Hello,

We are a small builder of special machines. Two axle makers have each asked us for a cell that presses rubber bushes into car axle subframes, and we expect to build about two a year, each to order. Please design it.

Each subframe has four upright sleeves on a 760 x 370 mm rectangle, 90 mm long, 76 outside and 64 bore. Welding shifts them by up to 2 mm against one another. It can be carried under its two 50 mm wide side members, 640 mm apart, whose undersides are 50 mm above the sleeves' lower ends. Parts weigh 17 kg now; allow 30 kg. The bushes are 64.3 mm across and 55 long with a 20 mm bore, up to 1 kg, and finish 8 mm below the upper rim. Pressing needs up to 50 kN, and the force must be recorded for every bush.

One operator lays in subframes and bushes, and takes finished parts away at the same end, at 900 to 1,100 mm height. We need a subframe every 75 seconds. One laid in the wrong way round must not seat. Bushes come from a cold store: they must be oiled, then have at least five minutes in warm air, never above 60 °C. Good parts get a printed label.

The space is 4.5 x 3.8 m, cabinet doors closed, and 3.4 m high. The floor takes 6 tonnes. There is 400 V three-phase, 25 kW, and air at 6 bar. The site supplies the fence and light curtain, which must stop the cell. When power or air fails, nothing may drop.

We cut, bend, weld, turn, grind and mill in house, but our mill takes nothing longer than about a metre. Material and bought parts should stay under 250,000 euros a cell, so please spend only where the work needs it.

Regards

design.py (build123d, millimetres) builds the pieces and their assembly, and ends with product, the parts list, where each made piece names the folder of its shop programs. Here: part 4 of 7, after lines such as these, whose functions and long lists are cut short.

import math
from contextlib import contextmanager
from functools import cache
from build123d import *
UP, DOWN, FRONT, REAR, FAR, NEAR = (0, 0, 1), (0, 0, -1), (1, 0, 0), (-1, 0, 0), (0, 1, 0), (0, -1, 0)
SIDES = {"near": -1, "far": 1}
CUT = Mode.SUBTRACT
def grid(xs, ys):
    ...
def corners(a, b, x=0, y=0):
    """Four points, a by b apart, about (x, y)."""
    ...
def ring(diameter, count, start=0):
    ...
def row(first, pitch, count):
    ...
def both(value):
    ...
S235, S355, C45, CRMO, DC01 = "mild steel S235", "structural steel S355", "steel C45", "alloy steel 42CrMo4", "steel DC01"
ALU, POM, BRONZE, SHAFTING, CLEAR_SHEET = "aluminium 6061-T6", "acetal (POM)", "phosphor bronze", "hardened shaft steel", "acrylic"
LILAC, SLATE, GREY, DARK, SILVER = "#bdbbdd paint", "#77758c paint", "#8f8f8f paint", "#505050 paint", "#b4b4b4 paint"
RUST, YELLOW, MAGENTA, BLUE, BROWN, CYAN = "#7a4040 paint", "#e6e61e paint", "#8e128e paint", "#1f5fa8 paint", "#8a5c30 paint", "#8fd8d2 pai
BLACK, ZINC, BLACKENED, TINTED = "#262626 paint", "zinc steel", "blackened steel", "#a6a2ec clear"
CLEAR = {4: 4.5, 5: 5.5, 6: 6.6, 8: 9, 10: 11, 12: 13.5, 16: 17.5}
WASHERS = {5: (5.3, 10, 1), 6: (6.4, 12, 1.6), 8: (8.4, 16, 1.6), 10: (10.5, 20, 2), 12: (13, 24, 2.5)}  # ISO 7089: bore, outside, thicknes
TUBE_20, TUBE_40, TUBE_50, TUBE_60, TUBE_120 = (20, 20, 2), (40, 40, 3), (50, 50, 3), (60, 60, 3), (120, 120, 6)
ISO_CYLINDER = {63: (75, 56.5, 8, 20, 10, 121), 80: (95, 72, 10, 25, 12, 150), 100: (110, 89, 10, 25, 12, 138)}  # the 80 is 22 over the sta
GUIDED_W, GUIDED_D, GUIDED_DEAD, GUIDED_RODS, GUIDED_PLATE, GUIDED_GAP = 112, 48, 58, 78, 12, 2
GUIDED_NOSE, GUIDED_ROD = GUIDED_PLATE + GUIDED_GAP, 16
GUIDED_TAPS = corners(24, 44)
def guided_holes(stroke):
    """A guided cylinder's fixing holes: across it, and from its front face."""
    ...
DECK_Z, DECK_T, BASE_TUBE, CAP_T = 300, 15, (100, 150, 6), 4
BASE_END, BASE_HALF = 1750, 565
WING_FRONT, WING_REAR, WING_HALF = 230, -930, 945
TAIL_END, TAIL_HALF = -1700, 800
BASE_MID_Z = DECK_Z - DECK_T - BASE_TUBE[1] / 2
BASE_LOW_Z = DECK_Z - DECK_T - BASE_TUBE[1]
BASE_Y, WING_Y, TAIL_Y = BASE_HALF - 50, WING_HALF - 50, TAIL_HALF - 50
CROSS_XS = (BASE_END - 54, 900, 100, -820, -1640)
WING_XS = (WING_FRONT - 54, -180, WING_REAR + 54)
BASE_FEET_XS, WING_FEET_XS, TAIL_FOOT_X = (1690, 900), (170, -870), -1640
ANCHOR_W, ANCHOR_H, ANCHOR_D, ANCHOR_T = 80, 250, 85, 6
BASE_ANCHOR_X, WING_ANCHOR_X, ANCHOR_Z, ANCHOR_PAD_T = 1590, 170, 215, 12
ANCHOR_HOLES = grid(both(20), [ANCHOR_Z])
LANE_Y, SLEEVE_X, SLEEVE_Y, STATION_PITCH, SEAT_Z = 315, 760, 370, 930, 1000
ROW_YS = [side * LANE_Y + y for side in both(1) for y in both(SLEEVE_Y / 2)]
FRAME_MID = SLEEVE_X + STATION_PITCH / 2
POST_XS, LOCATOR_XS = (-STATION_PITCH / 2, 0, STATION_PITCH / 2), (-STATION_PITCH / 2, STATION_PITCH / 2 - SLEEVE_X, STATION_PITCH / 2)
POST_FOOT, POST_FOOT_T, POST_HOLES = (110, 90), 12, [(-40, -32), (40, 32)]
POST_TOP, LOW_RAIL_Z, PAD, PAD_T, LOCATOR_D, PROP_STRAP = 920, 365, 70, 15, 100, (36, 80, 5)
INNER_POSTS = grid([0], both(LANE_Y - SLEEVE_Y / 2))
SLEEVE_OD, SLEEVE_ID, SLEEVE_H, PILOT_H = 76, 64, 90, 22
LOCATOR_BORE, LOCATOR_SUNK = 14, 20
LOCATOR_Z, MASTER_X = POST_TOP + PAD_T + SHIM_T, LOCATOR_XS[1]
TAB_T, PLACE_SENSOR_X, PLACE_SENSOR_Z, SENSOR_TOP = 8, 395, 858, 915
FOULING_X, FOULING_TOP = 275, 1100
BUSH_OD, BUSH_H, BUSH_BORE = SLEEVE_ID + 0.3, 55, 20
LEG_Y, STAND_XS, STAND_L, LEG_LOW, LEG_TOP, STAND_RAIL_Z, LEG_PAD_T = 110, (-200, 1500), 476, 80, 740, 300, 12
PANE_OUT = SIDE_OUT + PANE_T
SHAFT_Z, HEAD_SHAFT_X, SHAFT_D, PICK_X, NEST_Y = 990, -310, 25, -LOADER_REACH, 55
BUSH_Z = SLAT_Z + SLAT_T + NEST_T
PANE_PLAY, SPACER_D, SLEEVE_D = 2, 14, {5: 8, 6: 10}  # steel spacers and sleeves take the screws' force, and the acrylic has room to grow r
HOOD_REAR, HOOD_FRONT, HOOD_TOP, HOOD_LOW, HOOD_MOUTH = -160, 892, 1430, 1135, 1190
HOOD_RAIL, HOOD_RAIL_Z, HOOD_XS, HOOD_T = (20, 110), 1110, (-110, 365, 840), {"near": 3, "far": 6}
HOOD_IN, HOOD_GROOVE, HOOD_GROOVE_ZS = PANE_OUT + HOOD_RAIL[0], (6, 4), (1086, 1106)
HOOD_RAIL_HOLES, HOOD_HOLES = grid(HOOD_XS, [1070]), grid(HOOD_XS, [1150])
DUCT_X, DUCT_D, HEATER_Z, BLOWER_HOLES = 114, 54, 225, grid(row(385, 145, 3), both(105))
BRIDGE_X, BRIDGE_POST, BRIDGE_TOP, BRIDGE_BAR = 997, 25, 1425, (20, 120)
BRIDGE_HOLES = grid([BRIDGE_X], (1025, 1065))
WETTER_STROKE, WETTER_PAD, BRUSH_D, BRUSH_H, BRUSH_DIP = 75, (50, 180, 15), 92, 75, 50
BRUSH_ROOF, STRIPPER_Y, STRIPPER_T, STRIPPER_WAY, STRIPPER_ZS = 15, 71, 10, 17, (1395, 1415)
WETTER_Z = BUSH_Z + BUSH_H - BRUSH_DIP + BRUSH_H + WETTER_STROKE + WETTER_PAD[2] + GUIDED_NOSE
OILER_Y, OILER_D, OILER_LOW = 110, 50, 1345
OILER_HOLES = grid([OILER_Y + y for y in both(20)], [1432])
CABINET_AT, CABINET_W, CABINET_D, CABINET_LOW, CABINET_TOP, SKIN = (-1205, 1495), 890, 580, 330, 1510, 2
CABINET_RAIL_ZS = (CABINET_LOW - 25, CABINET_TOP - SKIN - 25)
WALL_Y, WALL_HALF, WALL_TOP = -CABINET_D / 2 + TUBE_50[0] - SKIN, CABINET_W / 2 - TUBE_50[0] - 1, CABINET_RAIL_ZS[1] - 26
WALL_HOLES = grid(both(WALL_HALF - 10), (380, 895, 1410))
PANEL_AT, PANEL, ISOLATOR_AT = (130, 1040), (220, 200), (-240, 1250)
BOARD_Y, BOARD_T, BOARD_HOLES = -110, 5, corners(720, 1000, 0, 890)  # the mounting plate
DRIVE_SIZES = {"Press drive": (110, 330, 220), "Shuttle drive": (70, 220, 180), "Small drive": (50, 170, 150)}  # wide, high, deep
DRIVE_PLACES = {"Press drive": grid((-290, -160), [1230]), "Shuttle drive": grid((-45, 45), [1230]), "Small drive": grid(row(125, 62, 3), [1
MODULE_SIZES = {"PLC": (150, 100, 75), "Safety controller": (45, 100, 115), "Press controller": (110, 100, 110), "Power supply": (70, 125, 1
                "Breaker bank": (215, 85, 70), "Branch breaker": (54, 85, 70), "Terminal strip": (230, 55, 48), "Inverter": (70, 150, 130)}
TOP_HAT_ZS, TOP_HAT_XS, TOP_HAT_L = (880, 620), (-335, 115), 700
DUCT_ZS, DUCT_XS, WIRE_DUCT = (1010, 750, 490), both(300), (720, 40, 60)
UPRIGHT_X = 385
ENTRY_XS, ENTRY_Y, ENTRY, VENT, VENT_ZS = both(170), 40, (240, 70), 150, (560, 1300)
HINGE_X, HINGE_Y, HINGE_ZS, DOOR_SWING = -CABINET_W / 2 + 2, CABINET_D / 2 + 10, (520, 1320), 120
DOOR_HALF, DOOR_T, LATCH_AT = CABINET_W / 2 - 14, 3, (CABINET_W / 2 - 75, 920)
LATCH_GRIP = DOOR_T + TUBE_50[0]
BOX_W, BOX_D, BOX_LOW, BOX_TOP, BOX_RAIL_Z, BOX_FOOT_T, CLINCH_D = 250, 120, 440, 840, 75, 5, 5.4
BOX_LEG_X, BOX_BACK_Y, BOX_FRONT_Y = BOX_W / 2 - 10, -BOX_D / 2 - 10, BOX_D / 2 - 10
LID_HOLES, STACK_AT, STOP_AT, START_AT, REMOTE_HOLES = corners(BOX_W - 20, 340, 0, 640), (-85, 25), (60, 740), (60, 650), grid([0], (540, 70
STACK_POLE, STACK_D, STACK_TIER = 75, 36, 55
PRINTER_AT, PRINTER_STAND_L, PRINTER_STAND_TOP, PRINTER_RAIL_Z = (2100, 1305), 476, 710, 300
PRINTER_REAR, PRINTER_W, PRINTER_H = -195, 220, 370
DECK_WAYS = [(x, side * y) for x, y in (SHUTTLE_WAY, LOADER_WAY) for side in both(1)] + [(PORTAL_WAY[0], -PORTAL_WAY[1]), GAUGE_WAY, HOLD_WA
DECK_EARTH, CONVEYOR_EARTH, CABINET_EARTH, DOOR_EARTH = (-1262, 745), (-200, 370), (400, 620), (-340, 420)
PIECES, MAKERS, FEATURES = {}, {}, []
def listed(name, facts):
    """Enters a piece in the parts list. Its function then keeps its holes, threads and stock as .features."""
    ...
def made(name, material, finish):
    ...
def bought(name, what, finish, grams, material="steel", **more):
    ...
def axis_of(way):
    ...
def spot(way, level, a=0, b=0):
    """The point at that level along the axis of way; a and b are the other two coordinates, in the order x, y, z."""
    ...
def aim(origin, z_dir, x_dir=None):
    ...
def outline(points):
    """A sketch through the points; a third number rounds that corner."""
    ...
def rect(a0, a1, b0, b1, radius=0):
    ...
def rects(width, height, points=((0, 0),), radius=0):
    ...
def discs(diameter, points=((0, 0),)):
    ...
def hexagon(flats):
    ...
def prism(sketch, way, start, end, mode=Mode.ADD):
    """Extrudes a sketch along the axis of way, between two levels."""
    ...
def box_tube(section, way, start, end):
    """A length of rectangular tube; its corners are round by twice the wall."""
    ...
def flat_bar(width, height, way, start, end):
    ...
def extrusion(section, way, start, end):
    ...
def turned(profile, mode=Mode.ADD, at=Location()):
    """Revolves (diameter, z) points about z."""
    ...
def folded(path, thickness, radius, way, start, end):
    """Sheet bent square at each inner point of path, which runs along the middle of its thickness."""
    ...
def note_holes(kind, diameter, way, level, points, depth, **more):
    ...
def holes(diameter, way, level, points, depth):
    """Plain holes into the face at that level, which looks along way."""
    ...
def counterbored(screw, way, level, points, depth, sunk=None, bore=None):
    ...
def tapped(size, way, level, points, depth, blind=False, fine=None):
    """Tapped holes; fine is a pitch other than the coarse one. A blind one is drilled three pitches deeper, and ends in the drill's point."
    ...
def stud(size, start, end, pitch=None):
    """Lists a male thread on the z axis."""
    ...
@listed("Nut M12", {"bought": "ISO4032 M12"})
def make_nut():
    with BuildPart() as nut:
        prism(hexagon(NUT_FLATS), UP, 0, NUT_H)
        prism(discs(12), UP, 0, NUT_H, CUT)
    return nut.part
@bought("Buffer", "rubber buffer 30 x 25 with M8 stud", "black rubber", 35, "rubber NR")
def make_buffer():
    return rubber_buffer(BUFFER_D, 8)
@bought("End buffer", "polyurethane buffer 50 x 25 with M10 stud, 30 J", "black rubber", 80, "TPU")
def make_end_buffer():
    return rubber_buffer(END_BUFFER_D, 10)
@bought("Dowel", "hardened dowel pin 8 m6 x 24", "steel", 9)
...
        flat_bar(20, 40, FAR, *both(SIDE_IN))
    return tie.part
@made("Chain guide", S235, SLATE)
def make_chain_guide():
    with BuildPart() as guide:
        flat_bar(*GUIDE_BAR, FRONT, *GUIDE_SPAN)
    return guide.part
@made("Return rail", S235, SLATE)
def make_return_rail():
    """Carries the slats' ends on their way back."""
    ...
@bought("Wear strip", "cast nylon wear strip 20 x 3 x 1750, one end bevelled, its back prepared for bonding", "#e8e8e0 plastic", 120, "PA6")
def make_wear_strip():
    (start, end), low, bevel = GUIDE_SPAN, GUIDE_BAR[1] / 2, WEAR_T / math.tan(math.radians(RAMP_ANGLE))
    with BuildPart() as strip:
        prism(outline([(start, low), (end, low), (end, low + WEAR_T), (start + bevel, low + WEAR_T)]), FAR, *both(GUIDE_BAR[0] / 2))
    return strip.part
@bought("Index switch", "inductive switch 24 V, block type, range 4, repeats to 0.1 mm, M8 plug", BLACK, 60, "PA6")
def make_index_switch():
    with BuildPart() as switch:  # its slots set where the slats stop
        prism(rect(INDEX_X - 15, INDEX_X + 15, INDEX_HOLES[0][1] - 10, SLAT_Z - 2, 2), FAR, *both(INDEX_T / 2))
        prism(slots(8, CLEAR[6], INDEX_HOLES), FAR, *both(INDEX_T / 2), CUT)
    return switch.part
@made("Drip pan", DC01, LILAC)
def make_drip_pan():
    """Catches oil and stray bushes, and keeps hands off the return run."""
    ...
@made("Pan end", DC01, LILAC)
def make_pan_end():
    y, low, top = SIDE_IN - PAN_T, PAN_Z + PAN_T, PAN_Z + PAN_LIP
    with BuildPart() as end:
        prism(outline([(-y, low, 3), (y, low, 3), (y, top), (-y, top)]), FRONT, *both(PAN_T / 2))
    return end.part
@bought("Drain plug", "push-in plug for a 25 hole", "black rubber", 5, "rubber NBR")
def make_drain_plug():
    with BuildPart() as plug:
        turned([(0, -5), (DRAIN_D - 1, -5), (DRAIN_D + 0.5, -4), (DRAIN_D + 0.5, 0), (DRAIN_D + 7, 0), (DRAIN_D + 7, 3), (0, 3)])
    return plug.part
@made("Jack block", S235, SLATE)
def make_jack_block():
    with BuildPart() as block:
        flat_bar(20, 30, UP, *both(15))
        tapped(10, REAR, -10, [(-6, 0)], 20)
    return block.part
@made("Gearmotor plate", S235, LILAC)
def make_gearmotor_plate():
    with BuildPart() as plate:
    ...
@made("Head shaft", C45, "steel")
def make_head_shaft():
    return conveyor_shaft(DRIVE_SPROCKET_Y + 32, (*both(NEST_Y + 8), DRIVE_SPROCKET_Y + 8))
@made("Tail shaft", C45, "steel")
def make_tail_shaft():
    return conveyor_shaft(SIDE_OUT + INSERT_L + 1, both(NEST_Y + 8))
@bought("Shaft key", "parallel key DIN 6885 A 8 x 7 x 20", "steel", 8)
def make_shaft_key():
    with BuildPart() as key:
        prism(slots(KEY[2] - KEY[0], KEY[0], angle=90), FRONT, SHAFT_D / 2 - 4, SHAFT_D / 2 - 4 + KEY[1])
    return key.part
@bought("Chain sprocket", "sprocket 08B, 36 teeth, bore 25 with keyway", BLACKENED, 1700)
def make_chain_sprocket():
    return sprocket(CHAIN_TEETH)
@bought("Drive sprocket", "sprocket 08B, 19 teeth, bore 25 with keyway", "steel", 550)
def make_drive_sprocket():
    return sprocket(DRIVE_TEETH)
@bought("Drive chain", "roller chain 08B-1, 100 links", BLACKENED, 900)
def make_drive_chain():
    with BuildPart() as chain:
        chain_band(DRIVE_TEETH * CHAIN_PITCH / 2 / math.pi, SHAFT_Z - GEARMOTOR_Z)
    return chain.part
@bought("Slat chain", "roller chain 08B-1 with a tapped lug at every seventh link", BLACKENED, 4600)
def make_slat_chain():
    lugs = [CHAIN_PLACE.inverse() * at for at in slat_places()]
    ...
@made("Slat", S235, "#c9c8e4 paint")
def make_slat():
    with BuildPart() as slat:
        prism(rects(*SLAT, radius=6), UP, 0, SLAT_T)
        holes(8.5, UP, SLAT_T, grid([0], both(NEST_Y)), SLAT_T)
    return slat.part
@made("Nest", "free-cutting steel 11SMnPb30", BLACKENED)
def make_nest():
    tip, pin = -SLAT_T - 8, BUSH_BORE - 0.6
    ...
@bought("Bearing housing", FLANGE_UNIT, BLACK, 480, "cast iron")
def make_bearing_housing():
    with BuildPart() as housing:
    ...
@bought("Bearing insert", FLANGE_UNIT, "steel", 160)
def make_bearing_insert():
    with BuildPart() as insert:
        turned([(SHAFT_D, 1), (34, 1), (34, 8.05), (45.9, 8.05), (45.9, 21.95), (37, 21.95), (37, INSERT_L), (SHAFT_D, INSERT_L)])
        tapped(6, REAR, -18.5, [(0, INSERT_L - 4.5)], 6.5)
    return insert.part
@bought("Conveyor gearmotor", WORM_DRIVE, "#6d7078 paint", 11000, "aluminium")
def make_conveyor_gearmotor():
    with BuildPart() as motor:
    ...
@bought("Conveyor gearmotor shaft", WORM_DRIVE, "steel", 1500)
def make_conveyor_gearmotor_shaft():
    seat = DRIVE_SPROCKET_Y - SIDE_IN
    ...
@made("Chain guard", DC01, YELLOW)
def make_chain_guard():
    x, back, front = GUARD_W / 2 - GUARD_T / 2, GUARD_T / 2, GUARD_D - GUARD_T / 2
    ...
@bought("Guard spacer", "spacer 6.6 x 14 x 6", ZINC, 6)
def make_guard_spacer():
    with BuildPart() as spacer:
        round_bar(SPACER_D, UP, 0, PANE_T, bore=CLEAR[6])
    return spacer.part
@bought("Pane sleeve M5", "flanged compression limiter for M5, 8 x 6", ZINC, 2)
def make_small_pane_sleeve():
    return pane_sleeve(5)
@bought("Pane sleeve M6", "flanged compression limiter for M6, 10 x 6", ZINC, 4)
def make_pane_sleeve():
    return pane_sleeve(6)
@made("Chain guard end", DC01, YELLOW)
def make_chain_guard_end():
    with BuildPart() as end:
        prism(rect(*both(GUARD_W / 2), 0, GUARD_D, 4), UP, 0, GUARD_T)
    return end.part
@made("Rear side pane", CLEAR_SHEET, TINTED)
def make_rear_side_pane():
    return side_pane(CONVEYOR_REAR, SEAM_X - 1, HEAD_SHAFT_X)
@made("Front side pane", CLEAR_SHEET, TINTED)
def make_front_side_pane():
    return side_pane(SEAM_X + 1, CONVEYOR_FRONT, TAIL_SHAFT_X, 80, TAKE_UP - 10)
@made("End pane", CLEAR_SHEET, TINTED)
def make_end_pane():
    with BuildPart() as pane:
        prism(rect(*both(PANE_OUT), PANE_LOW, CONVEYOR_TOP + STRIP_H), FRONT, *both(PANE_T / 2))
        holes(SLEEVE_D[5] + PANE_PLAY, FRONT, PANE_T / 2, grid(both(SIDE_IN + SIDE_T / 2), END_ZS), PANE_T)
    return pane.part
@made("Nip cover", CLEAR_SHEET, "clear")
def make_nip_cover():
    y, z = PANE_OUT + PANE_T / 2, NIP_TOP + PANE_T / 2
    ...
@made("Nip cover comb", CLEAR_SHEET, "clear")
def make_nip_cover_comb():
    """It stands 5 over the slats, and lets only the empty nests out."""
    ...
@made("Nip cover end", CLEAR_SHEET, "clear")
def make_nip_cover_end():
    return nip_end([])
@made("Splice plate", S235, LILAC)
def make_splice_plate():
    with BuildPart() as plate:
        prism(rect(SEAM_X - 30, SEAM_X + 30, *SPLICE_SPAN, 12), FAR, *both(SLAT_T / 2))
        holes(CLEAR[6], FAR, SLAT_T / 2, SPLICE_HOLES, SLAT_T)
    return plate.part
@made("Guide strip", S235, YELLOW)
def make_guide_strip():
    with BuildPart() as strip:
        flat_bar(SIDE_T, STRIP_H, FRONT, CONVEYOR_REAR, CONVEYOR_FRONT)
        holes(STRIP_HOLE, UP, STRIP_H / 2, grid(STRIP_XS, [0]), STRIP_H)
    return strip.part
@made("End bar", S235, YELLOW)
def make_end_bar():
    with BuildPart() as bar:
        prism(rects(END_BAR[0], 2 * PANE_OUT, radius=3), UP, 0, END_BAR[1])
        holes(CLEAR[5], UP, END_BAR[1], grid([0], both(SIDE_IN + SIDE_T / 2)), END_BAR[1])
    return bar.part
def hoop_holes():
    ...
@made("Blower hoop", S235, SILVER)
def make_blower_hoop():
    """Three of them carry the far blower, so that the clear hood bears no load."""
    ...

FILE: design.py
@made("Hood rail", ALU, "anodised aluminium")
def make_hood_rail():
    y, z, (width, depth) = HOOD_RAIL[0] / 2, HOOD_RAIL[1] / 2, HOOD_GROOVE
    grooves = [p for level in HOOD_GROOVE_ZS for low in [level - HOOD_RAIL_Z - width / 2] for p in ((y, low), (y - depth, low), (y - depth, low + width), (y, low + width))]
    half = [(y, -z), *grooves, (y, z)]
    section = half + [(-u, v) for u, v in half[::-1]]
    with BuildPart() as rail:
        extrusion(section, FRONT, HOOD_REAR, HOOD_FRONT)
        holes(CLEAR[6], FAR, HOOD_RAIL[0] / 2, [(x, z - HOOD_RAIL_Z) for x, z in HOOD_RAIL_HOLES + hoop_holes()], HOOD_RAIL[0])
        tapped(6, FAR, HOOD_RAIL[0] / 2, [(x, z - HOOD_RAIL_Z) for x, z in HOOD_HOLES], HOOD_RAIL[0])
    return rail.part


def hood(thickness, duct_hole, blower_hole, side_hole):
    y, z = HOOD_IN + thickness / 2, HOOD_TOP - thickness / 2
    with BuildPart() as part:
        folded([(-y, HOOD_LOW), (-y, z), (y, z), (y, HOOD_LOW)], thickness, 1.5 * thickness, FRONT, HOOD_REAR, HOOD_FRONT)
        holes(duct_hole, UP, HOOD_TOP, [(DUCT_X, 0)], thickness)
        holes(blower_hole, UP, HOOD_TOP, BLOWER_HOLES, thickness)
        for way in (NEAR, FAR):
            holes(side_hole, way, sum(way) * (HOOD_IN + thickness), HOOD_HOLES, thickness)
    return part.part


def hood_end(thickness):
    top, radius = HOOD_TOP - thickness, 1.5 * thickness
    with BuildPart() as end:
        prism(outline([(-HOOD_IN, HOOD_MOUTH), (HOOD_IN, HOOD_MOUTH), (HOOD_IN, top, radius), (-HOOD_IN, top, radius)]), FRONT, *both(thickness / 2))
    return end.part


@made("Near hood", DC01, SILVER)
def make_near_hood():
    return hood(HOOD_T["near"], DUCT_D + 2, CLEAR[6], 6 + PANE_PLAY)


@made("Near hood end", DC01, SILVER)
def make_near_hood_end():
    return hood_end(HOOD_T["near"])


@made("Far hood", CLEAR_SHEET, "clear")
def make_far_hood():
    return hood(HOOD_T["far"], DUCT_D + 16, SPACER_D + PANE_PLAY, SLEEVE_D[6] + PANE_PLAY)  # it keeps the warm air on the bushes


@made("Far hood end", CLEAR_SHEET, "clear")
def make_far_hood_end():
    return hood_end(HOOD_T["far"])


BLOWER = "hot-air blower 400 V 3 kW, set to 50 C, with thermostat and thermal cut-out"


@bought("Blower base", BLOWER, "#1ee01e paint", 5200)
def make_blower_base():
    with BuildPart() as base:
        prism(rect(345, 700, *both(85), 10), UP, 65, 85)
        prism(rect(555, 700, *both(85), 10), UP, 85, 150)
        prism(rect(400, 430, *both(20)), UP, 85, HEATER_Z - 56)
        prism(rects(50, 40, [(590, 112), (665, 112)], 3), FAR, -85, -82, CUT)  # thermostat and switch
        for x, y in BLOWER_HOLES:
            prism(rects(30, 8, [(x, math.copysign(80, y))]), UP, 0, 65)
            prism(rects(30, 44, [(x, math.copysign(98, y))], 3), UP, 0, 8)
        tapped(6, DOWN, 0, BLOWER_HOLES, 8)
    return base.part


@bought("Blower heater", BLOWER, "#f08f8f paint", 2600)
def make_blower_heater():
    with BuildPart() as heater:
        turned([(100, 255), (112, 255), (112, 440), (100, 440)], at=aim((0, 0, HEATER_Z), FRONT))
        prism(discs(6, [(y, HEATER_Z + z) for y, z in ring(114, 4, 45)]), FRONT, 255, 440)  # tie rods
    return heater.part


@bought("Blower duct", BLOWER, "#7d4444 paint", 1300)
def make_blower_duct():
    with BuildPart() as duct:
        turned([(0, DUCT_X - 30), (60, DUCT_X - 30, 12), (60, DUCT_X + 32), (DUCT_D, DUCT_X + 32), (DUCT_D, 195), (112, 240), (120, 240), (120, 255), (0, 255)], at=aim((0, 0, HEATER_Z), FRONT))
        prism(discs(DUCT_D, [(DUCT_X, 0)]), UP, -20, HEATER_Z)
        for low, high in ((1, 13), (HEATER_Z - 55, HEATER_Z - 40)):  # collars at the hood and under the elbow
            prism(discs(DUCT_D + 10, [(DUCT_X, 0)]), UP, low, high)
        prism(discs(DUCT_D - 4, [(DUCT_X, 0)]), UP, -20, HEATER_Z, CUT)
        prism(discs(DUCT_D - 8, [(0, HEATER_Z)]), FRONT, DUCT_X, 255, CUT)
    return duct.part


@bought("Blower cone", BLOWER, "#7d4444 paint", 700)
def make_blower_cone():
    with BuildPart() as cone:
        turned([(100, 440), (122, 440), (122, 460), (112, 460), (60, 515), (60, 530), (50, 530)], at=aim((0, 0, HEATER_Z), FRONT))
    return cone.part


@bought("Blower fan", BLOWER, "#a8a8a8 paint", 4200, "aluminium")
def make_blower_fan():
    with BuildPart() as fan:
        at = aim((628, 0, HEATER_Z + 20), NEAR)
        turned([(0, -60), (100, -60, 10), (100, -35), (190, -35, 22), (190, 30, 22), (140, 30), (130, 20), (100, 20), (100, 50), (88, 50), (88, 95), (76, 95), (76, 85), (0, 85)], at=at)
        prism(discs(56, [(0, HEATER_Z)]), FRONT, 530, 570)
        prism(rect(590, 666, -30, 30), UP, 150, 175)
    return fan.part


@made("Bridge post", ALU, LILAC)
def make_bridge_post():
    with BuildPart() as post:
        flat_bar(BRIDGE_POST, BRIDGE_POST, UP, 1005, BRIDGE_TOP)
        holes(CLEAR[6], FAR, BRIDGE_POST / 2, [(0, z) for _, z in BRIDGE_HOLES], BRIDGE_POST)
        tapped(6, FRONT, BRIDGE_POST / 2, grid([0], (BRIDGE_TOP - 12, BRIDGE_TOP - 34)), BRIDGE_POST)
    return post.part


def wetter_holes():
    return [(y, WETTER_Z + z) for y, z in guided_holes(WETTER_STROKE)]


def bridge_bar_holes():
    return grid(both(PANE_OUT + BRIDGE_POST / 2), (BRIDGE_TOP - 12, BRIDGE_TOP - 34))


@made("Bridge bar", ALU, LILAC)
def make_bridge_bar():
    half = [(PANE_OUT + BRIDGE_POST, BRIDGE_TOP + 20), (PANE_OUT + BRIDGE_POST, BRIDGE_TOP - 46), (GUIDED_W / 2, BRIDGE_TOP - 46, 10), (GUIDED_W / 2, WETTER_Z, 4)]
    with BuildPart() as bar:
        prism(outline(half + [(-p[0], *p[1:]) for p in half[::-1]]), FRONT, 0, BRIDGE_BAR[0])
        holes(CLEAR[6], FRONT, BRIDGE_BAR[0], bridge_bar_holes(), BRIDGE_BAR[0])
        tapped(6, FRONT, BRIDGE_BAR[0], wetter_holes() + OILER_HOLES, BRIDGE_BAR[0])
        tapped(5, FRONT, BRIDGE_BAR[0], grid(both(STRIPPER_Y), STRIPPER_ZS), BRIDGE_BAR[0])
    return bar.part


WETTER_UNIT = "guided pneumatic cylinder 32 x 75, with check valve and reed switches"


@bought("Wetter barrel", WETTER_UNIT, "#7c7c7a paint", 1600, "aluminium")
def make_wetter_barrel():
    return guided_body(WETTER_STROKE)


@bought("Wetter rod", WETTER_UNIT, "steel", 1100)
def make_wetter_rod():
    return guided_slide(WETTER_STROKE)


@made("Wetter plate", ALU, BLACK)
def make_wetter_plate():
    length, width, thickness = WETTER_PAD
    with BuildPart() as plate:
        prism(rects(length, width, radius=8), UP, -thickness, 0)
        counterbored(6, DOWN, -thickness, GUIDED_TAPS, thickness)
        tapped(8, UP, 0, grid([0], both(NEST_Y)), thickness)
        holes(STRIPPER_WAY, UP, 0, grid([0], both(STRIPPER_Y)), thickness)
    return plate.part


@bought("Wetter brush", "oiling cup brush for 64, soft bristles 8 long inward, for an M8 screw, with a window and a nipple for 4 hose", BLACK, 180, "PA6")
def make_wetter_brush():
    bore = BUSH_OD + 12  # the bristles, which take up 6 of offset each way, aren't drawn
    with BuildPart() as brush:
        turned([(CLEAR[8], -BRUSH_ROOF), (bore, -BRUSH_ROOF), (bore, 5 - BRUSH_H), (bore + 10, -BRUSH_H), (BRUSH_D, -BRUSH_H), (BRUSH_D, -10), (56, -10), (56, 0), (CLEAR[8], 0)])
        holes(STRIPPER_WAY, UP, 0, [(0, STRIPPER_Y - NEST_Y)], BRUSH_ROOF)
    return brush.part


@made("Stripper finger", S235, BLACKENED)
def make_stripper_finger():
    """It hangs through the cup, 3 over the bush's core, and keeps the bush on its nest as the brush rises."""
    back, front = (GUIDED_D / 2 + u for u in both(STRIPPER_T / 2))
    tip, low, top = BUSH_Z + BUSH_H + 3, STRIPPER_ZS[0] - 10, STRIPPER_ZS[1] + 10
    with BuildPart() as finger:
        prism(outline([(0, low), (back, low, 5), (back, tip), (front, tip), (front, top), (0, top)]), FAR, *both(STRIPPER_T / 2))
        holes(CLEAR[5], FRONT, front, grid([0], STRIPPER_ZS), front)
    return finger.part


@bought("Oiler", "wick oiler 100 ml with shut-off and two outlets, on its bracket, for rubber assembly oil", GREY, 260, "aluminium")
def make_oiler():
    (y, z), x = OILER_HOLES[1], -OILER_D / 2 - 3
    with BuildPart() as oiler:
        prism(rect(2 * OILER_Y - y - 8, y + 8, z - 45, z + 10, 3), FRONT, -4, 0)
        turned([(0, OILER_LOW), (20, OILER_LOW), (OILER_D, OILER_LOW + 12), (OILER_D, z - 15), (0, z - 15)], at=Pos(x, OILER_Y, 0))
        holes(CLEAR[6], REAR, -4, OILER_HOLES, 4)
    return oiler.part


@bought("Light barrier", "light barrier 24 V on its bracket, M12 plug", BLACK, 120, "PA6")
def make_light_barrier():
    with BuildPart() as eye:
        prism(rect(*both(12), -14, 80, 3), FAR, 0, 4)
        prism(rect(*both(12), 40, 80, 3), FAR, 4, 24)
        holes(CLEAR[6], FAR, 4, [(0, 0)], 4)
    return eye.part


# ---- Control cabinet


@made("Cabinet post", S235, LILAC)
def make_cabinet_post():
    with BuildPart() as post:
        box_tube(TUBE_50, UP, LEG_LOW, CABINET_TOP - SKIN)
    return post.part


@made("Cabinet long rail", S235, LILAC)
def make_cabinet_long_rail():
    with BuildPart() as rail:
        box_tube(TUBE_50, FRONT, *both(CABINET_W / 2 - TUBE_50[0]))
    return rail.part


@made("Cabinet cross rail", S235, LILAC)
def make_cabinet_cross_rail():
    with BuildPart() as rail:
        box_tube(TUBE_50, FAR, *both(CABINET_D / 2 - TUBE_50[0]))
    return rail.part


@made("Cabinet upright", S235, LILAC)
def make_cabinet_upright():
    with BuildPart() as upright:  # carries the mounting plate
        flat_bar(80, 8, UP, CABINET_LOW + SKIN, CABINET_RAIL_ZS[1] - 25)
        tapped(8, FAR, 4, [(x - UPRIGHT_X, z) for x, z in BOARD_HOLES if x > 0], 8)
    return upright.part


@made("Cabinet floor", DC01, LILAC)
def make_cabinet_floor():
    x, y = CABINET_W / 2 - 8, CABINET_D / 2 - 8
    with BuildPart() as floor:
        prism(rects(2 * x, 2 * y), UP, 0, SKIN)
        prism(rects(2 * TUBE_50[0] + 2, 2 * TUBE_50[0] + 2, corners(CABINET_W, CABINET_D)), UP, 0, SKIN, CUT)
        prism(rects(*ENTRY, grid(ENTRY_XS, [ENTRY_Y]), 10), UP, 0, SKIN, CUT)
    return floor.part


@bought("Cable entry", "snap-in cable entry frame 240 x 70 with slit grommets and strain relief", "black rubber", 180, "rubber EPDM")
def make_cable_entry():
    length, width = ENTRY
    with BuildPart() as entry:
        prism(rects(length, width, radius=10), UP, 0, SKIN)
        prism(rects(length + 16, width + 16, radius=14), UP, SKIN, SKIN + 10)
        prism(rects(length + 1.4, width + 1.4, radius=10), UP, -4, 0)
        prism(rects(length - 16, width - 24, radius=8), UP, -4, SKIN + 10, CUT)
    return entry.part


@made("Wall strip", S235, LILAC)
def make_wall_strip():
    with BuildPart() as strip:
        flat_bar(40, 8, UP, CABINET_LOW + SKIN, WALL_TOP)
        tapped(5, FAR, 4, [(x - WALL_HALF, z) for x, z in WALL_HOLES if x > 0], 8)
    return strip.part


@made("Cabinet wall", DC01, "#b0aed0 paint")
def make_cabinet_wall():
    """It unscrews, and brings the isolator's terminals and the back of the touch panel out with it."""
    with BuildPart() as wall:
        prism(rect(*both(WALL_HALF), CABINET_LOW + SKIN, WALL_TOP), FAR, 0, SKIN)
        holes(CLEAR[5], FAR, SKIN, WALL_HOLES, SKIN)
        prism(rects(PANEL[0] - 20, PANEL[1] - 20, [PANEL_AT], 3), FAR, 0, SKIN, CUT)
        holes(22.5, FAR, SKIN, [ISOLATOR_AT], SKIN)
        holes(CLEAR[4], FAR, SKIN, panel_holes(), SKIN)
    return wall.part


def panel_holes():
    return corners(PANEL[0] - 60, PANEL[1] - 8, *PANEL_AT)


@made("Cabinet side", DC01, LILAC)
def make_cabinet_side():
    with BuildPart() as side:
        prism(rect(*both(CABINET_D / 2 - 6), CABINET_LOW - 44, CABINET_TOP - SKIN), FRONT, *both(SKIN / 2))
    return side.part


@made("Cabinet vent side", DC01, LILAC)
def make_cabinet_vent_side():
    with BuildPart() as side:
        prism(rect(*both(CABINET_D / 2 - 6), CABINET_LOW - 44, CABINET_TOP - SKIN), FRONT, *both(SKIN / 2))
        prism(rects(VENT, VENT, grid([80], VENT_ZS)), FRONT, *both(SKIN / 2), CUT)
    return side.part


@bought("Filter fan", "snap-in filter fan 150 x 150, 24 V 18 W", SILVER, 700, "ABS")
def make_filter_fan():
    with BuildPart() as fan:
        prism(rects(VENT + 24, VENT + 24, radius=6), UP, 0, 10)
        prism(rects(VENT, VENT), UP, -40, 0)
        prism(rects(VENT + 1.2, 30), UP, -SKIN - 4, -SKIN)
        prism(rects(VENT - 30, 8, grid([0], row(-54, 18, 7))), UP, -40, 10, CUT)
    return fan.part


@made("Cabinet roof", DC01, "#cfcdee paint")
def make_cabinet_roof():
    with BuildPart() as roof:
        prism(rects(CABINET_W + 2 * SKIN, CABINET_D, radius=3), UP, -SKIN, 0)
    return roof.part


@made("Cabinet door", DC01, LILAC)
def make_cabinet_door():
    with BuildPart() as door:
        prism(rect(*both(DOOR_HALF), CABINET_LOW - 35, CABINET_TOP - 17, 6), FAR, 0, DOOR_T)
        holes(22.5, FAR, DOOR_T, [LATCH_AT], DOOR_T)
    return door.part


@bought("Hinge pin", "weld-on hinge 16 x 100 with a stop at 120 degrees", LILAC, 90)
def make_hinge_pin():
    with BuildPart() as hinge:
        turned([(0, -50), (16, -50), (16, 0), (8, 0), (8, 30), (11, 30), (11, 36), (0, 36)])
        prism(rect(2, 10, -10, -4), UP, -50, 0)
        prism(Rot(0, 0, DOOR_SWING) * rect(4, 15, 2, 7), UP, -20, 0)
        prism(Rot(0, 0, DOOR_SWING) * rect(9, 15, 2, 7), UP, 0, 15)  # the stop
    return hinge.part


@bought("Hinge socket", "weld-on hinge 16 x 100 with a stop at 120 degrees", LILAC, 60)
def make_hinge_socket():
    with BuildPart() as hinge:
        prism(discs(16), UP, 0.05, 50)
        prism(rect(4, 32, DOOR_T - 10, 2), UP, 0.05, 50)
        turned([(0, 0), (8.1, 0), (8.1, 29.95), (11.1, 29.95), (11.1, 36.1), (0, 36.1)], CUT)
    return hinge.part


QUARTER_TURN = "quarter-turn latch with double-bit key and detent"


@bought("Latch housing", QUARTER_TURN, "chrome", 50, "zinc")
def make_latch_housing():
    with BuildPart() as housing:
        turned([(12.1, -50), (20, -50), (20, -14), (22, -14), (22, 0), (30, 0), (28, 5), (16.1, 5), (16.1, -6), (12.1, -6)])
        stud(22, -14, 0, pitch=1.5)
    return housing.part


@bought("Latch spindle", QUARTER_TURN, "chrome", 40, "zinc")
def make_latch_spindle():
    with BuildPart() as spindle:
        turned([(0, -LATCH_GRIP), (20, -LATCH_GRIP), (20, -50.05), (12, -50.05), (12, -5.95), (16, -5.95), (16, 0), (5, 0), (5, 5), (0, 5)])
        prism(rects(8, 8), UP, -LATCH_GRIP - 3.5, -LATCH_GRIP)
        tapped(5, DOWN, -LATCH_GRIP - 3.5, [(0, 0)], 12)
    return spindle.part


@bought("Latch tongue", "latch tongue 45 with square hole", ZINC, 25)
def make_latch_tongue():
    with BuildPart() as tongue:
        prism(rect(-10, 45, *both(10), 4), UP, -LATCH_GRIP - 4, -LATCH_GRIP)
        prism(rects(8.1, 8.1), UP, -LATCH_GRIP - 4, -LATCH_GRIP, CUT)
    return tongue.part


def tab_holes(height, places):
    return [(x, z + v) for x, z in places for v in both(height / 2 + 8)]


@made("Mounting plate", S235, ZINC)
def make_mounting_plate():
    points = [p for name, places in DRIVE_PLACES.items() for p in tab_holes(DRIVE_SIZES[name][1], places)] + grid(TOP_HAT_XS, TOP_HAT_ZS) + grid(DUCT_XS, DUCT_ZS)
    with BuildPart() as plate:
        prism(rect(*both(375), 370, 1425, 5), FAR, 0, BOARD_T)
        holes(CLEAR[8], FAR, BOARD_T, BOARD_HOLES, BOARD_T)
        tapped(5, FAR, BOARD_T, points, BOARD_T)
    return plate.part


def drive_unit(name):
    width, height, depth = DRIVE_SIZES[name]
    with BuildPart() as unit:
        prism(rects(width, height + 32, radius=3), FAR, 0, 4)
        prism(rects(width, height), FAR, 4, depth)
        prism(rects(width - 24, 30, [(0, height / 2 - 30)]), FAR, depth - 2, depth, CUT)  # display
        prism(rects(width - 14, 30, [(0, depth - 40)]), UP, -height / 2 - 14, -height / 2)  # motor plug
        holes(CLEAR[5], FAR, 4, tab_holes(height, [(0, 0)]), 4)
    return unit.part


@bought("Press drive", "servo drive 400 V 5 kW, 15 A, 45 A peak, with safe torque off and brake output", BLACK, 6500, "aluminium")
def make_press_drive():
    return drive_unit("Press drive")


@bought("Shuttle drive", "servo drive 400 V 1.5 kW, 5 A, 15 A peak, with safe torque off and brake output", BLACK, 2600, "aluminium")
def make_shuttle_drive():
    return drive_unit("Shuttle drive")


@bought("Small drive", "servo drive 400 V 750 W, 3 A, 9 A peak, with safe torque off and brake output", BLACK, 1300, "aluminium")
def make_small_drive():
    return drive_unit("Small drive")


@bought("Inverter", "frequency inverter 400 V 0.55 kW, with safe torque off", BLACK, 1100, "aluminium")
def make_inverter():
    return rail_module("Inverter", 1)


@bought("Mounting rail", "top-hat rail EN 60715, 35 x 7.5 x 700", ZINC, 240)
def make_mounting_rail():
    with BuildPart() as rail:
        half = [(0, 13.5), (6.5, 13.5), (6.5, 17.5), (7.5, 17.5), (7.5, 12.5), (1, 12.5)]
        prism(outline(half + [(y, -z) for y, z in half[::-1]]), FRONT, *both(TOP_HAT_L / 2))
        holes(CLEAR[5], FAR, 1, grid(TOP_HAT_XS, [0]), 1)
    return rail.part


def rail_module(name, ways):
    """Control gear that clips on the top-hat rail; ways counts its sections."""
    width, height, depth = MODULE_SIZES[name]
    with BuildPart() as module:
        prism(outline([(3, -height / 2), (depth - 20, -height / 2), (depth - 20, 18 - height / 2), (depth, 18 - height / 2), (depth, height / 2 - 18), (depth - 20, height / 2 - 18),
                       (depth - 20, height / 2), (3, height / 2)]), FRONT, *both(width / 2))
        prism(rect(3, 7.5, *both(16.8)), FRONT, *both(width / 2), CUT)
        prism(rect(6.5, 7.5, *both(17.5)), FRONT, *both(width / 2), CUT)
        if ways > 1:
            prism(rects(1, height, grid(row(width / ways - width / 2, width / ways, ways - 1), [0])), FAR, depth - 22, depth, CUT)
    return module.part


@bought("PLC", "PLC 24 V with fieldbus, network switch and 32 inputs and outputs", DARK, 900, "ABS V0")
def make_plc():
    return rail_module("PLC", 3)


@bought("Safety controller", "dual-channel safety controller 24 V", YELLOW, 300, "ABS V0")
def make_safety_controller():
    return rail_module("Safety controller", 1)


@bought("Press controller", "two-channel force and travel monitor 24 V", DARK, 800, "ABS V0")
def make_press_controller():
    return rail_module("Press controller", 2)


@bought("Power supply", "power supply 400 V to 24 V 20 A, with four fused outputs", SILVER, 1300, "aluminium")
def make_power_supply():
    return rail_module("Power supply", 1)


@bought("Contactor", "safety contactor 400 V 40 A, coil 24 V", GREY, 600, "ABS V0")
def make_contactor():
    return rail_module("Contactor", 1)


@bought("Breaker bank", "four three-pole circuit breakers 400 V, 32 to 6 A", "#e4e4e4 plastic", 1500, "ABS V0")
def make_breaker_bank():
    return rail_module("Breaker bank", 4)


@bought("Branch breaker", "three-pole circuit breaker 400 V 16 A", "#e4e4e4 plastic", 380, "ABS V0")
def make_branch_breaker():
    return rail_module("Branch breaker", 3)


@bought("Terminal strip", "terminal strip, 40 ways with neutral and earth terminals", GREY, 500, "PA6 V0")
def make_terminal_strip():
    return rail_module("Terminal strip", 8)


@bought("Wire duct", "wiring duct 40 x 60 x 720", "#c8c8c8 plastic", 350, "PVC")
def make_wire_duct():
    length, width, depth = WIRE_DUCT
    with BuildPart() as duct:
        prism(rect(0, depth, *both(width / 2)), FRONT, *both(length / 2))
        prism(rect(2, depth, *both(width / 2 - 2)), FRONT, *both(length / 2), CUT)
        holes(CLEAR[5], FAR, 2, grid(DUCT_XS, [0]), 2)
    return duct.part


@bought("Touch panel", "touch panel 10 inch, 24 V 12 W", "#cfcdee plastic", 1300, "ABS V0")
def make_touch_panel():
    with BuildPart() as panel:
        prism(rects(PANEL[0], PANEL[1] + 10, radius=5), FAR, -12, 0)
        prism(rects(PANEL[0] - 21, PANEL[1] - 21, radius=3), FAR, 0, 45)
        prism(rects(PANEL[0] - 30, PANEL[1] - 30), FAR, -12, -11, CUT)
        tapped(4, FAR, 0, [(x - PANEL_AT[0], z - PANEL_AT[1]) for x, z in panel_holes()], 9)
    return panel.part


def panel_switch(knob, height, depth):
    """For a 22.5 hole to IEC 60947-5; the panel's face is z = 0."""
    with BuildPart() as switch:
        turned([(0, -depth), (20, -depth), (20, -14), (22, -14), (22, 0), (30, 0), (30, 10), (knob, 12), (knob, height, 4), (0, height)])
        stud(22, -14, 0, pitch=1.5)
    return switch.part


def lock_nut(size):
    with BuildPart() as nut:
        prism(hexagon(size + 5), UP, 0, 6)
        prism(discs(size), UP, 0, 6, CUT)
        note_holes("tapped", size, UP, 6, [(0, 0)], 6, pitch=1.5)
    return nut.part


@bought("Panel nut", "lock nut M22 x 1.5", GREY, 8, "PA6")
def make_panel_nut():
    return lock_nut(22)


@bought("Isolator handle", "lockable handle for a main isolator, one-hole fixing", BLACK, 90, "ABS V0")
def make_isolator_handle():
    return panel_switch(70, 30, 20)


@bought("Isolator", "main isolator 400 V 63 A, four poles, with a through terminal for earth", BLACK, 360, "ABS V0")
def make_isolator():
    with BuildPart() as switch:
        prism(rects(64, 64, radius=3), UP, 0, 70)
        prism(discs(22), UP, 0, 22, CUT)
        note_holes("tapped", 22, DOWN, 0, [(0, 0)], 22, pitch=1.5)
    return switch.part


# ---- Signal boxes


@bought("Stop button", "emergency stop button 22 mm, two channels, 24 V", "red plastic", 70, "ABS V0")
def make_stop_button():
    return panel_switch(40, 28, 45)


@bought("Start button", "push button 22 mm, 24 V", "green plastic", 40, "ABS V0")
def make_start_button():
    return panel_switch(28, 18, 45)


@made("Box foot", S235, GREY)
def make_box_foot():
    with BuildPart() as foot:  # a blow on the stop button would tip the stand without its four M8 floor anchors
        prism(rect(*both(15), BOX_BACK_Y - 14, BOX_FRONT_Y + 14, 4), UP, 0, BOX_FOOT_T)
        holes(CLEAR[8], UP, BOX_FOOT_T, grid([0], (BOX_BACK_Y + 26, BOX_FRONT_Y - 26)), BOX_FOOT_T)
    return foot.part


@made("Box long leg", S235, GREY)
def make_box_long_leg():
    with BuildPart() as leg:
        box_tube(TUBE_20, UP, BOX_FOOT_T, BOX_TOP - 12)
    return leg.part


@made("Box short leg", S235, GREY)
def make_box_short_leg():
    with BuildPart() as leg:
        box_tube(TUBE_20, UP, BOX_FOOT_T, BOX_LOW)
    return leg.part


@made("Box long rail", S235, GREY)
def make_box_long_rail():
    with BuildPart() as rail:
        box_tube(TUBE_20, FRONT, *both(BOX_LEG_X - 10))
    return rail.part


@made("Box cross rail", S235, GREY)
def make_box_cross_rail():
    with BuildPart() as rail:
        box_tube(TUBE_20, FAR, BOX_BACK_Y + 10, BOX_FRONT_Y - 10)
    return rail.part


@made("Box shell", DC01, LILAC)
def make_box_shell():
    x, y = (BOX_W - SKIN) / 2, (BOX_D - SKIN) / 2
    with BuildPart() as shell:
        folded([(20 - x, y), (-x, y), (-x, -y), (x, -y), (x, y), (x - 20, y)], SKIN, SKIN, UP, BOX_LOW + SKIN, BOX_TOP - SKIN)
        holes(CLINCH_D, FAR, BOX_D / 2, LID_HOLES, SKIN)
        holes(CLINCH_D, NEAR, -BOX_D / 2, REMOTE_HOLES, SKIN)
    return shell.part


@listed("Clinch nut", {"bought": "CLINCH M4"})
def make_clinch_nut():
    with BuildPart() as nut:
        turned([(4, -0.9), (CLINCH_D, -0.9), (CLINCH_D, 0), (7.9, 0), (7.9, 2), (4, 2)])
    return nut.part


@made("Box floor", DC01, LILAC)
def make_box_floor():
    with BuildPart() as floor:
        prism(rects(BOX_W, BOX_D, radius=2 * SKIN), UP, 0, SKIN)
        holes(20.5, UP, SKIN, [(0, 0)], SKIN)
    return floor.part


@bought("Box gland", "cable gland M20", GREY, 15, "PA6")
def make_box_gland():
    with BuildPart() as gland:
        turned([(11, -24), (22, -24), (26, -16), (26, 0), (20, 0), (20, 10), (11, 10)])
        stud(20, 10, 0, pitch=1.5)
    return gland.part


@bought("Gland nut", "lock nut M20 x 1.5", GREY, 6, "PA6")
def make_gland_nut():
    return lock_nut(20)


@made("Box roof", DC01, LILAC)
def make_box_roof():
    with BuildPart() as roof:
        prism(rects(BOX_W, BOX_D, radius=2 * SKIN), UP, -SKIN, 0)
        holes(22.5, UP, 0, [STACK_AT], SKIN)
    return roof.part


@made("Box lid", DC01, LILAC)
def make_box_lid():
    with BuildPart() as lid:
        prism(rect(*both(BOX_W / 2), BOX_LOW, BOX_TOP, 4), FAR, 0, SKIN)
        holes(CLEAR[4], FAR, SKIN, LID_HOLES, SKIN)
        holes(22.5, FAR, SKIN, [STOP_AT, START_AT], SKIN)
    return lid.part


@bought("Remote module", "fail-safe remote input and output module 24 V, 16 channels", DARK, 300, "ABS V0")
def make_remote_module():
    with BuildPart() as module:
        prism(rect(*both(30), 530, 710, 4), FAR, 0, 6)
        prism(rect(*both(30), 552, 688, 4), FAR, 6, 40)
        holes(CLEAR[4], FAR, 6, REMOTE_HOLES, 6)
    return module.part


STACK_LIGHT = "stack light 24 V 6 W, four tiers, on a pole"

@bought("Stack pole", STACK_LIGHT, BLACK, 160, "ABS")
def make_stack_pole():
    with BuildPart() as pole:
        turned([(0, -14), (22, -14), (22, 0), (38, 0), (38, 10), (16, 14), (16, STACK_POLE - 16), (STACK_D, STACK_POLE - 12), (STACK_D, STACK_POLE), (0, STACK_POLE)])
        stud(22, -14, 0, pitch=1.5)
    return pole.part


@bought("Red tier", STACK_LIGHT, "#b02030 plastic", 40, "PC")
@bought("Yellow tier", STACK_LIGHT, "#c8c040 plastic", 40, "PC")
@bought("Green tier", STACK_LIGHT, "#2c9a40 plastic", 40, "PC")
@bought("Buzzer tier", STACK_LIGHT, "#24502c plastic", 40, "PC")
def make_stack_tier():
    with BuildPart() as tier:
        turned([(0, 0), (STACK_D - 3, 0), (STACK_D - 3, 4), (STACK_D, 4), (STACK_D, STACK_TIER), (0, STACK_TIER)])
    return tier.part


# ---- Label printer


@made("Printer leg", S235, GREY)
def make_printer_leg():
    with BuildPart() as leg:
        box_tube(TUBE_50, UP, LEG_LOW, PRINTER_STAND_TOP - 3)
    return leg.part


@made("Printer long rail", S235, GREY)
def make_printer_long_rail():
    with BuildPart() as rail:
        box_tube(TUBE_50, FRONT, *both((PRINTER_STAND_L - TUBE_50[0]) / 2))
    return rail.part


@made("Printer table", S235, SILVER)
def make_printer_table():
    with BuildPart() as table:
        prism(rects(PRINTER_STAND_L + TUBE_50[0], 2 * LEG_Y + TUBE_50[0], radius=6), UP, -3, 0)
    return table.part


PRINTER = "industrial label printer 230 V 150 W, with network port"


@bought("Printer case", PRINTER, "#e2e2e2 plastic", 14000, "ABS")
def make_printer_case():
    x = PRINTER_REAR
    with BuildPart() as case:
        prism(outline([(x, 0), (x + 315, 0), (x + 320, 70, 30), (x + 410, 130, 60), (x + 410, 270, 70), (x + 320, PRINTER_H, 70), (x, PRINTER_H, 8)]), FAR, -PRINTER_W / 2, 35)
        prism(rect(x, x + 320, 0, PRINTER_H, 8), FAR, 38, PRINTER_W / 2)
        prism(rect(x + 3, x + 312, 3, PRINTER_H - 3), FAR, 35, 38)
        prism(rect(x + 25, x + 255, 250, 335), FAR, -PRINTER_W / 2, 3 - PRINTER_W / 2, CUT)
    return case.part


@bought("Printer window", PRINTER, "#8a88a0 plastic", 60, "PC")
def make_printer_window():
    with BuildPart() as window:
        prism(rect(PRINTER_REAR + 25, PRINTER_REAR + 255, 250, 335), FAR, 1 - PRINTER_W / 2, 3 - PRINTER_W / 2)
    return window.part


@bought("Printer front", PRINTER, "#454545 plastic", 1500, "ABS")
def make_printer_front():
    x = PRINTER_REAR
    with BuildPart() as front:
        prism(rect(*both(PRINTER_W / 2), 8, PRINTER_H - 8), FRONT, x - 12, x)
        prism(outline([(x - 12, 130), (x - 12, PRINTER_H - 8), (x - 30, PRINTER_H - 20), (x - 30, 200)]), FAR, 30, PRINTER_W / 2)
        prism(rect(-PRINTER_W / 2 + 8, 22, 185, 260), FRONT, x - 12, x, CUT)  # where the labels come out
    return front.part


@bought("Printer display", PRINTER, "#20e0e0 plastic", 40, "PC")
def make_printer_display():
    with BuildPart() as display:
        prism(rect(44, 96, 230, 335, 3), FRONT, PRINTER_REAR - 32, PRINTER_REAR - 30)
    return display.part


# ==================== Placing, joining and order of assembly ====================

PLACES, BODIES, JOINS, ORDER = {}, {"frame": []}, [], []
JOINTS, DRIVES, STOPS, COUPLES, TOOLS, CABLES, ON_FLOOR = [], [], [], [], [], [], []
RESTS, LOCATORS = {}, {}  # of each lane's cradle; by their places
NOW = {"frame": Location(), "body": "frame", "steps": ORDER}


@contextmanager
def within(**state):
    before = dict(NOW)
    NOW.update(state)
    yield
    NOW.update(before)


def placed(at):
    """What is put inside this block is measured from at."""
    return within(frame=NOW["frame"] * (at if isinstance(at, Location) else Location(at)))


def moving(body):
    return within(body=body)


def here(point):
    return [round(v, 3) for v in (NOW["frame"] * Location(tuple(point))).position]


def toward(way):
    return [round(a - b, 4) for a, b in zip((NOW["frame"] * Location(tuple(way))).position, NOW["frame"].position)]


def part(piece, at=(0, 0, 0), body=None):
    """Places a copy and gives its name."""
    PLACES.setdefault(piece, []).append(NOW["frame"] * (at if isinstance(at, Location) else Location(tuple(at))))
    name = f"{piece}-{len(PLACES[piece])}"
    BODIES.setdefault(body or NOW["body"], []).append(name)
    return name


def step(names, way=UP, travel=300, **how):
    """One step of the assembly: the copies come in from way."""
    NOW["steps"].append({"put": list(names), **(how or {"from": toward(way), "travel": travel})})


def join(kind, one, *others):
    JOINS.extend([one, other, kind] for other in others)


def put(piece, *places, way=UP, travel=300, body=None, **joined):
    """Puts one copy, or several that don't touch, and joins each to the copies named."""
    names = [part(piece, at, body) for at in places or [(0, 0, 0)]]
    step(names, way, travel)
    for kind, others in joined.items():
        for name in names:
            join(kind, name, *([others] if isinstance(others, str) else others))
    return names if len(names) > 1 else names[0]


@contextmanager
def aside(group, way=UP, travel=600, path=None):
    """What is put inside this block is built on the bench, and goes in as one."""
    steps = []
    with within(steps=steps):
        yield
    ORDER.append({"group": group, "steps": steps})
    step(["@" + group], way, travel, **({"path": [toward(move) for move in path]} if path else {}))

def washers_on(size, way, level, points, travel=10):
    """Lays washers on the face at that level, and gives the level of their tops."""
    name = f"Washer M{size}"
    PIECES[name] = {"bought": f"ISO7089 M{size}"}
    put(name, *[aim(spot(way, level, *p), way) for p in points], way=way, travel=travel)
    return level + sum(way) * WASHERS[size][2]


def screws(size, length, way, level, points, washers=False, travel=0):
    """Socket cap screws of class 12.9 that bear at that level and look along way; all but those near acrylic are set with thread locker."""
    if washers:
        level = washers_on(size, way, level, points, travel or 10)
    name = f"Screw M{size}x{length}"
    PIECES[name] = {"bought": f"ISO4762 M{size}x{length}"}
    return put(name, *[aim(spot(way, level, *p), way) for p in points], way=way, travel=travel or length + 2)


def through_acrylic(size, length, way, level, points):
    """Screws in flanged sleeves, which bear on the steel behind the pane."""
    put(f"Pane sleeve M{size}", *[aim(spot(way, level, *p), way) for p in points], way=way, travel=20)
    screws(size, length, way, level + sum(way) * WASHERS[size][2], points)


def dowels(way, level, points, tight_in):
    """They stand half on each side of the joint face at that level."""
    put("Dowel", *[aim(spot(way, level, *p), way) for p in points], way=way, travel=60, press=tight_in)


def lay_rail(name, at, seat, way, blocks, body):
    """Beds a rail on its seat, with its blocks on it; gives these with their places."""
    bed = part(f"{name} rail bed", at)
    step([bed], in_place="poured")
    join("glue", bed, seat)
    riders = {part(f"{name} block", place, body): place.position for place in blocks}
    step([part(f"{name} rail", at), *riders], way, 100)
    return riders


def rail_screws(size, length, way, level, points, blocks, push):
    """The blocks are pushed along for the screws that lie under them."""
    covered = [p for p in points if any((spot(way, tuple(at)[axis_of(way)], *p) - at).length < 55 for at in blocks.values())]
    screws(size, length, way, level, [p for p in points if p not in covered], travel=60)
    screws(size, length, way, level, covered, travel=60)
    NOW["steps"][-1]["aside"] = {block: toward(110 * Vector(push)) for block in blocks}


def set_screw(size, length, way, tip, point):
    name = f"Set screw M{size}x{length}"
    PIECES[name] = {"bought": f"ISO4026 M{size}x{length}"}
    return put(name, aim(spot(way, tip + sum(way) * length, *point), way), way=way, travel=length + 30)


def joint(name, kind, on, at, way, span=None, **more):
    """A joint whose moving body has the joint's name; after names the axes that the controller clears first."""
    more = {word: value for word, value in {"range": span and list(span), **more}.items() if value}
    JOINTS.append({"name": name, "type": kind, "on": on, "moves": name, "at": here(at), "axis": toward(way), **more})


def driven(name, by, rated, peak, speed, brake=False):
    DRIVES.append({"joint": name, "by": list(by), "rated": rated, "peak": peak, "speed": speed, "brake": brake})


def air_slide(name, on, at, way, span, by, bore, speed, lock=False, **more):
    """A slide worked by a cylinder at 6 bar, whose piston stops at both caps. It is rated by its rod side, less friction."""
    joint(name, "slide", on, at, way, span, **more)
    rod = ISO_CYLINDER[bore][3] if bore in ISO_CYLINDER else GUIDED_ROD
    pull = 0.6 * math.pi * (bore**2 - rod**2) / 4
    driven(name, by, round(0.85 * pull, -1), round(pull, -1), speed, lock)  # end locks and check valves stand as a brake
    STOPS.extend({"joint": name, "at": end, "between": [by[1], by[0]]} for end in span)


def cylinder(name, body, at, out, way=UP, travel=300):
    """Puts a cylinder: its barrel on the present body, and its rod, run out so far, on another."""
    pair = part(f"{name} barrel", at), part(f"{name} rod", at * Pos(0, 0, -out), body)
    step(pair, way, travel)
    return pair


def turn(x=0, y=0, z=0, angle=0):
    return Location((x, y, z), angle)


def build_base():
    with aside("base"):
        sides = put("Base side tube", *[(0, y, BASE_MID_Z) for y in both(BASE_Y)])
        crosses = put("Base cross tube", *[(x, 0, BASE_MID_Z) for x in CROSS_XS], weld=sides)
        frame, pads = sides + crosses, []
        for side, tube in zip(both(1), sides):
            stubs = put("Wing stub", *[(x, side * (WING_Y + BASE_Y) / 2, BASE_MID_Z) for x in WING_XS], weld=tube)
            wing = put("Wing tube", (0, side * WING_Y, BASE_MID_Z), weld=stubs)
            stub = put("Tail stub", (TAIL_FOOT_X, side * (TAIL_Y + BASE_Y) / 2, BASE_MID_Z), weld=tube)
            tail = put("Tail tube", (0, side * TAIL_Y, BASE_MID_Z), weld=[stub, stubs[-1]])
            frame += [wing, tail]
            for on, y, ends in ((tube, BASE_Y, both(BASE_END)), (wing, WING_Y, (WING_REAR, WING_FRONT)), (tail, TAIL_Y, [TAIL_END])):
                put("Tube cap", *[(x - math.copysign(CAP_T / 2, x), side * y, BASE_MID_Z) for x in ends], weld=on)
            for on, y, xs in ((tube, BASE_Y, BASE_FEET_XS), (wing, WING_Y, WING_FEET_XS), (tail, TAIL_Y, [TAIL_FOOT_X])):
                put("Base foot pad", *[(x, side * y, BASE_LOW_Z) for x in xs], way=DOWN, weld=on)
                pads += [(x, side * y, 0) for x in xs]
            for on, x, y in ((tube, BASE_ANCHOR_X, BASE_HALF), (wing, WING_ANCHOR_X, WING_HALF)):
                put("Anchor pad", turn(x, side * y, 0, 90 - 90 * side), way=(0, side, 0), weld=on)
        deck = put("Deck", (0, 0, DECK_Z), weld=frame)
        put("Earth stud", (*DECK_EARTH, DECK_Z), weld=deck)
        put("Deck bush", *[(x, y, DECK_Z) for x, y in DECK_WAYS], travel=30, press=deck)
        ON_FLOOR.extend(put("Base foot", *pads, way=DOWN, travel=80))
    for name, side in SIDES.items():
        for k, (x, y) in enumerate(((BASE_ANCHOR_X, BASE_HALF), (WING_ANCHOR_X, WING_HALF))):
            with placed(turn(x, side * (y + ANCHOR_PAD_T), 0, 90 - 90 * side)):
                with aside(f"{name} anchor {k + 1}", FAR, 120):
                    bracket = put("Anchor bracket")
                    put("Anchor cheek", *[(x, 0, 0) for x in both((ANCHOR_W + CAP_T) / 2)], weld=bracket)
                screws(10, 16, FAR, ANCHOR_T, ANCHOR_HOLES)


def fit_locators(xs, master=None):
    put("Locator shim", *[(x, 0, LOCATOR_Z) for x in xs], travel=120)
    for x in xs:
        LOCATORS[tuple(here((x, 0, 0))[:2])] = put("Master locator" if x == master else "Locator", (x, 0, LOCATOR_Z), travel=120)
    put("Locator spacer", *[(x, 0, LOCATOR_Z) for x in xs], travel=120)
    screws(10, 80, UP, SEAT_Z + PILOT_H - LOCATOR_SUNK, grid(xs, [0]), travel=110)


def build_stations():
    foot_top = DECK_Z + POST_FOOT_T
    for k, (end, y) in enumerate(grid(both(1), ROW_YS)):
        outer, hand = abs(y) > LANE_Y, end * math.copysign(1, y)
        tab = turn(PLACE_SENSOR_X, hand * TUBE_40[0] / 2, 0, 90 - 90 * hand)
        with placed(turn(end * FRAME_MID, y, 0, 90 - 90 * end)):
            with aside(f"station frame {k + 1}", travel=800):
                feet = put("Post foot", *[(x, 0, DECK_Z) for x in POST_XS])
                posts = [put("Station post" if x else "Station prop", (x, 0, foot_top), weld=foot) for x, foot in zip(POST_XS, feet)]
                for n, x in enumerate(both(STATION_PITCH / 4)):
                    put("Station low rail", (x, 0, LOW_RAIL_Z), way=FAR, weld=posts[n:n + 2])
                rail = put("Station top rail", (0, 0, POST_TOP - TUBE_40[1] / 2), weld=posts)
                put("Prop strap", (0, -end * (TUBE_40[0] + PROP_STRAP[2]) / 2, 0), way=(0, -end, 0), travel=60, weld=[posts[1], rail])
                for x, on in zip(LOCATOR_XS, (posts[0], rail, posts[2])):
                    put("Locator pad", (x, 0, POST_TOP), weld=on)
                if not outer:
                    put("Sensor tab", tab, weld=rail)
                elif end > 0 > y:  # the loading place
                    put("Fouling plate", (FOULING_X, TUBE_40[0] / 2, 0), weld=rail)
            screws(10, 25, UP, foot_top, [(x + u, v) for x in POST_XS for u, v in POST_HOLES], travel=100)
            fit_locators(LOCATOR_XS, MASTER_X if outer else None)
            if not outer:
                with placed(tab):
                    put("Place sensor", (0, TAB_T, 0))
                    screws(6, 12, FAR, TAB_T + 4, [(0, PLACE_SENSOR_Z)])
    for k, (x, y) in enumerate(INNER_POSTS):
        with placed((x, y, 0)):
            with aside(f"inner post {k + 1}", travel=800):
                foot = put("Post foot", (0, 0, DECK_Z))
                post = put("Station post", (0, 0, foot_top), weld=foot)
                put("Locator pad", (0, 0, POST_TOP), weld=post)
            screws(10, 25, UP, foot_top, POST_HOLES, travel=60)
            fit_locators([0])
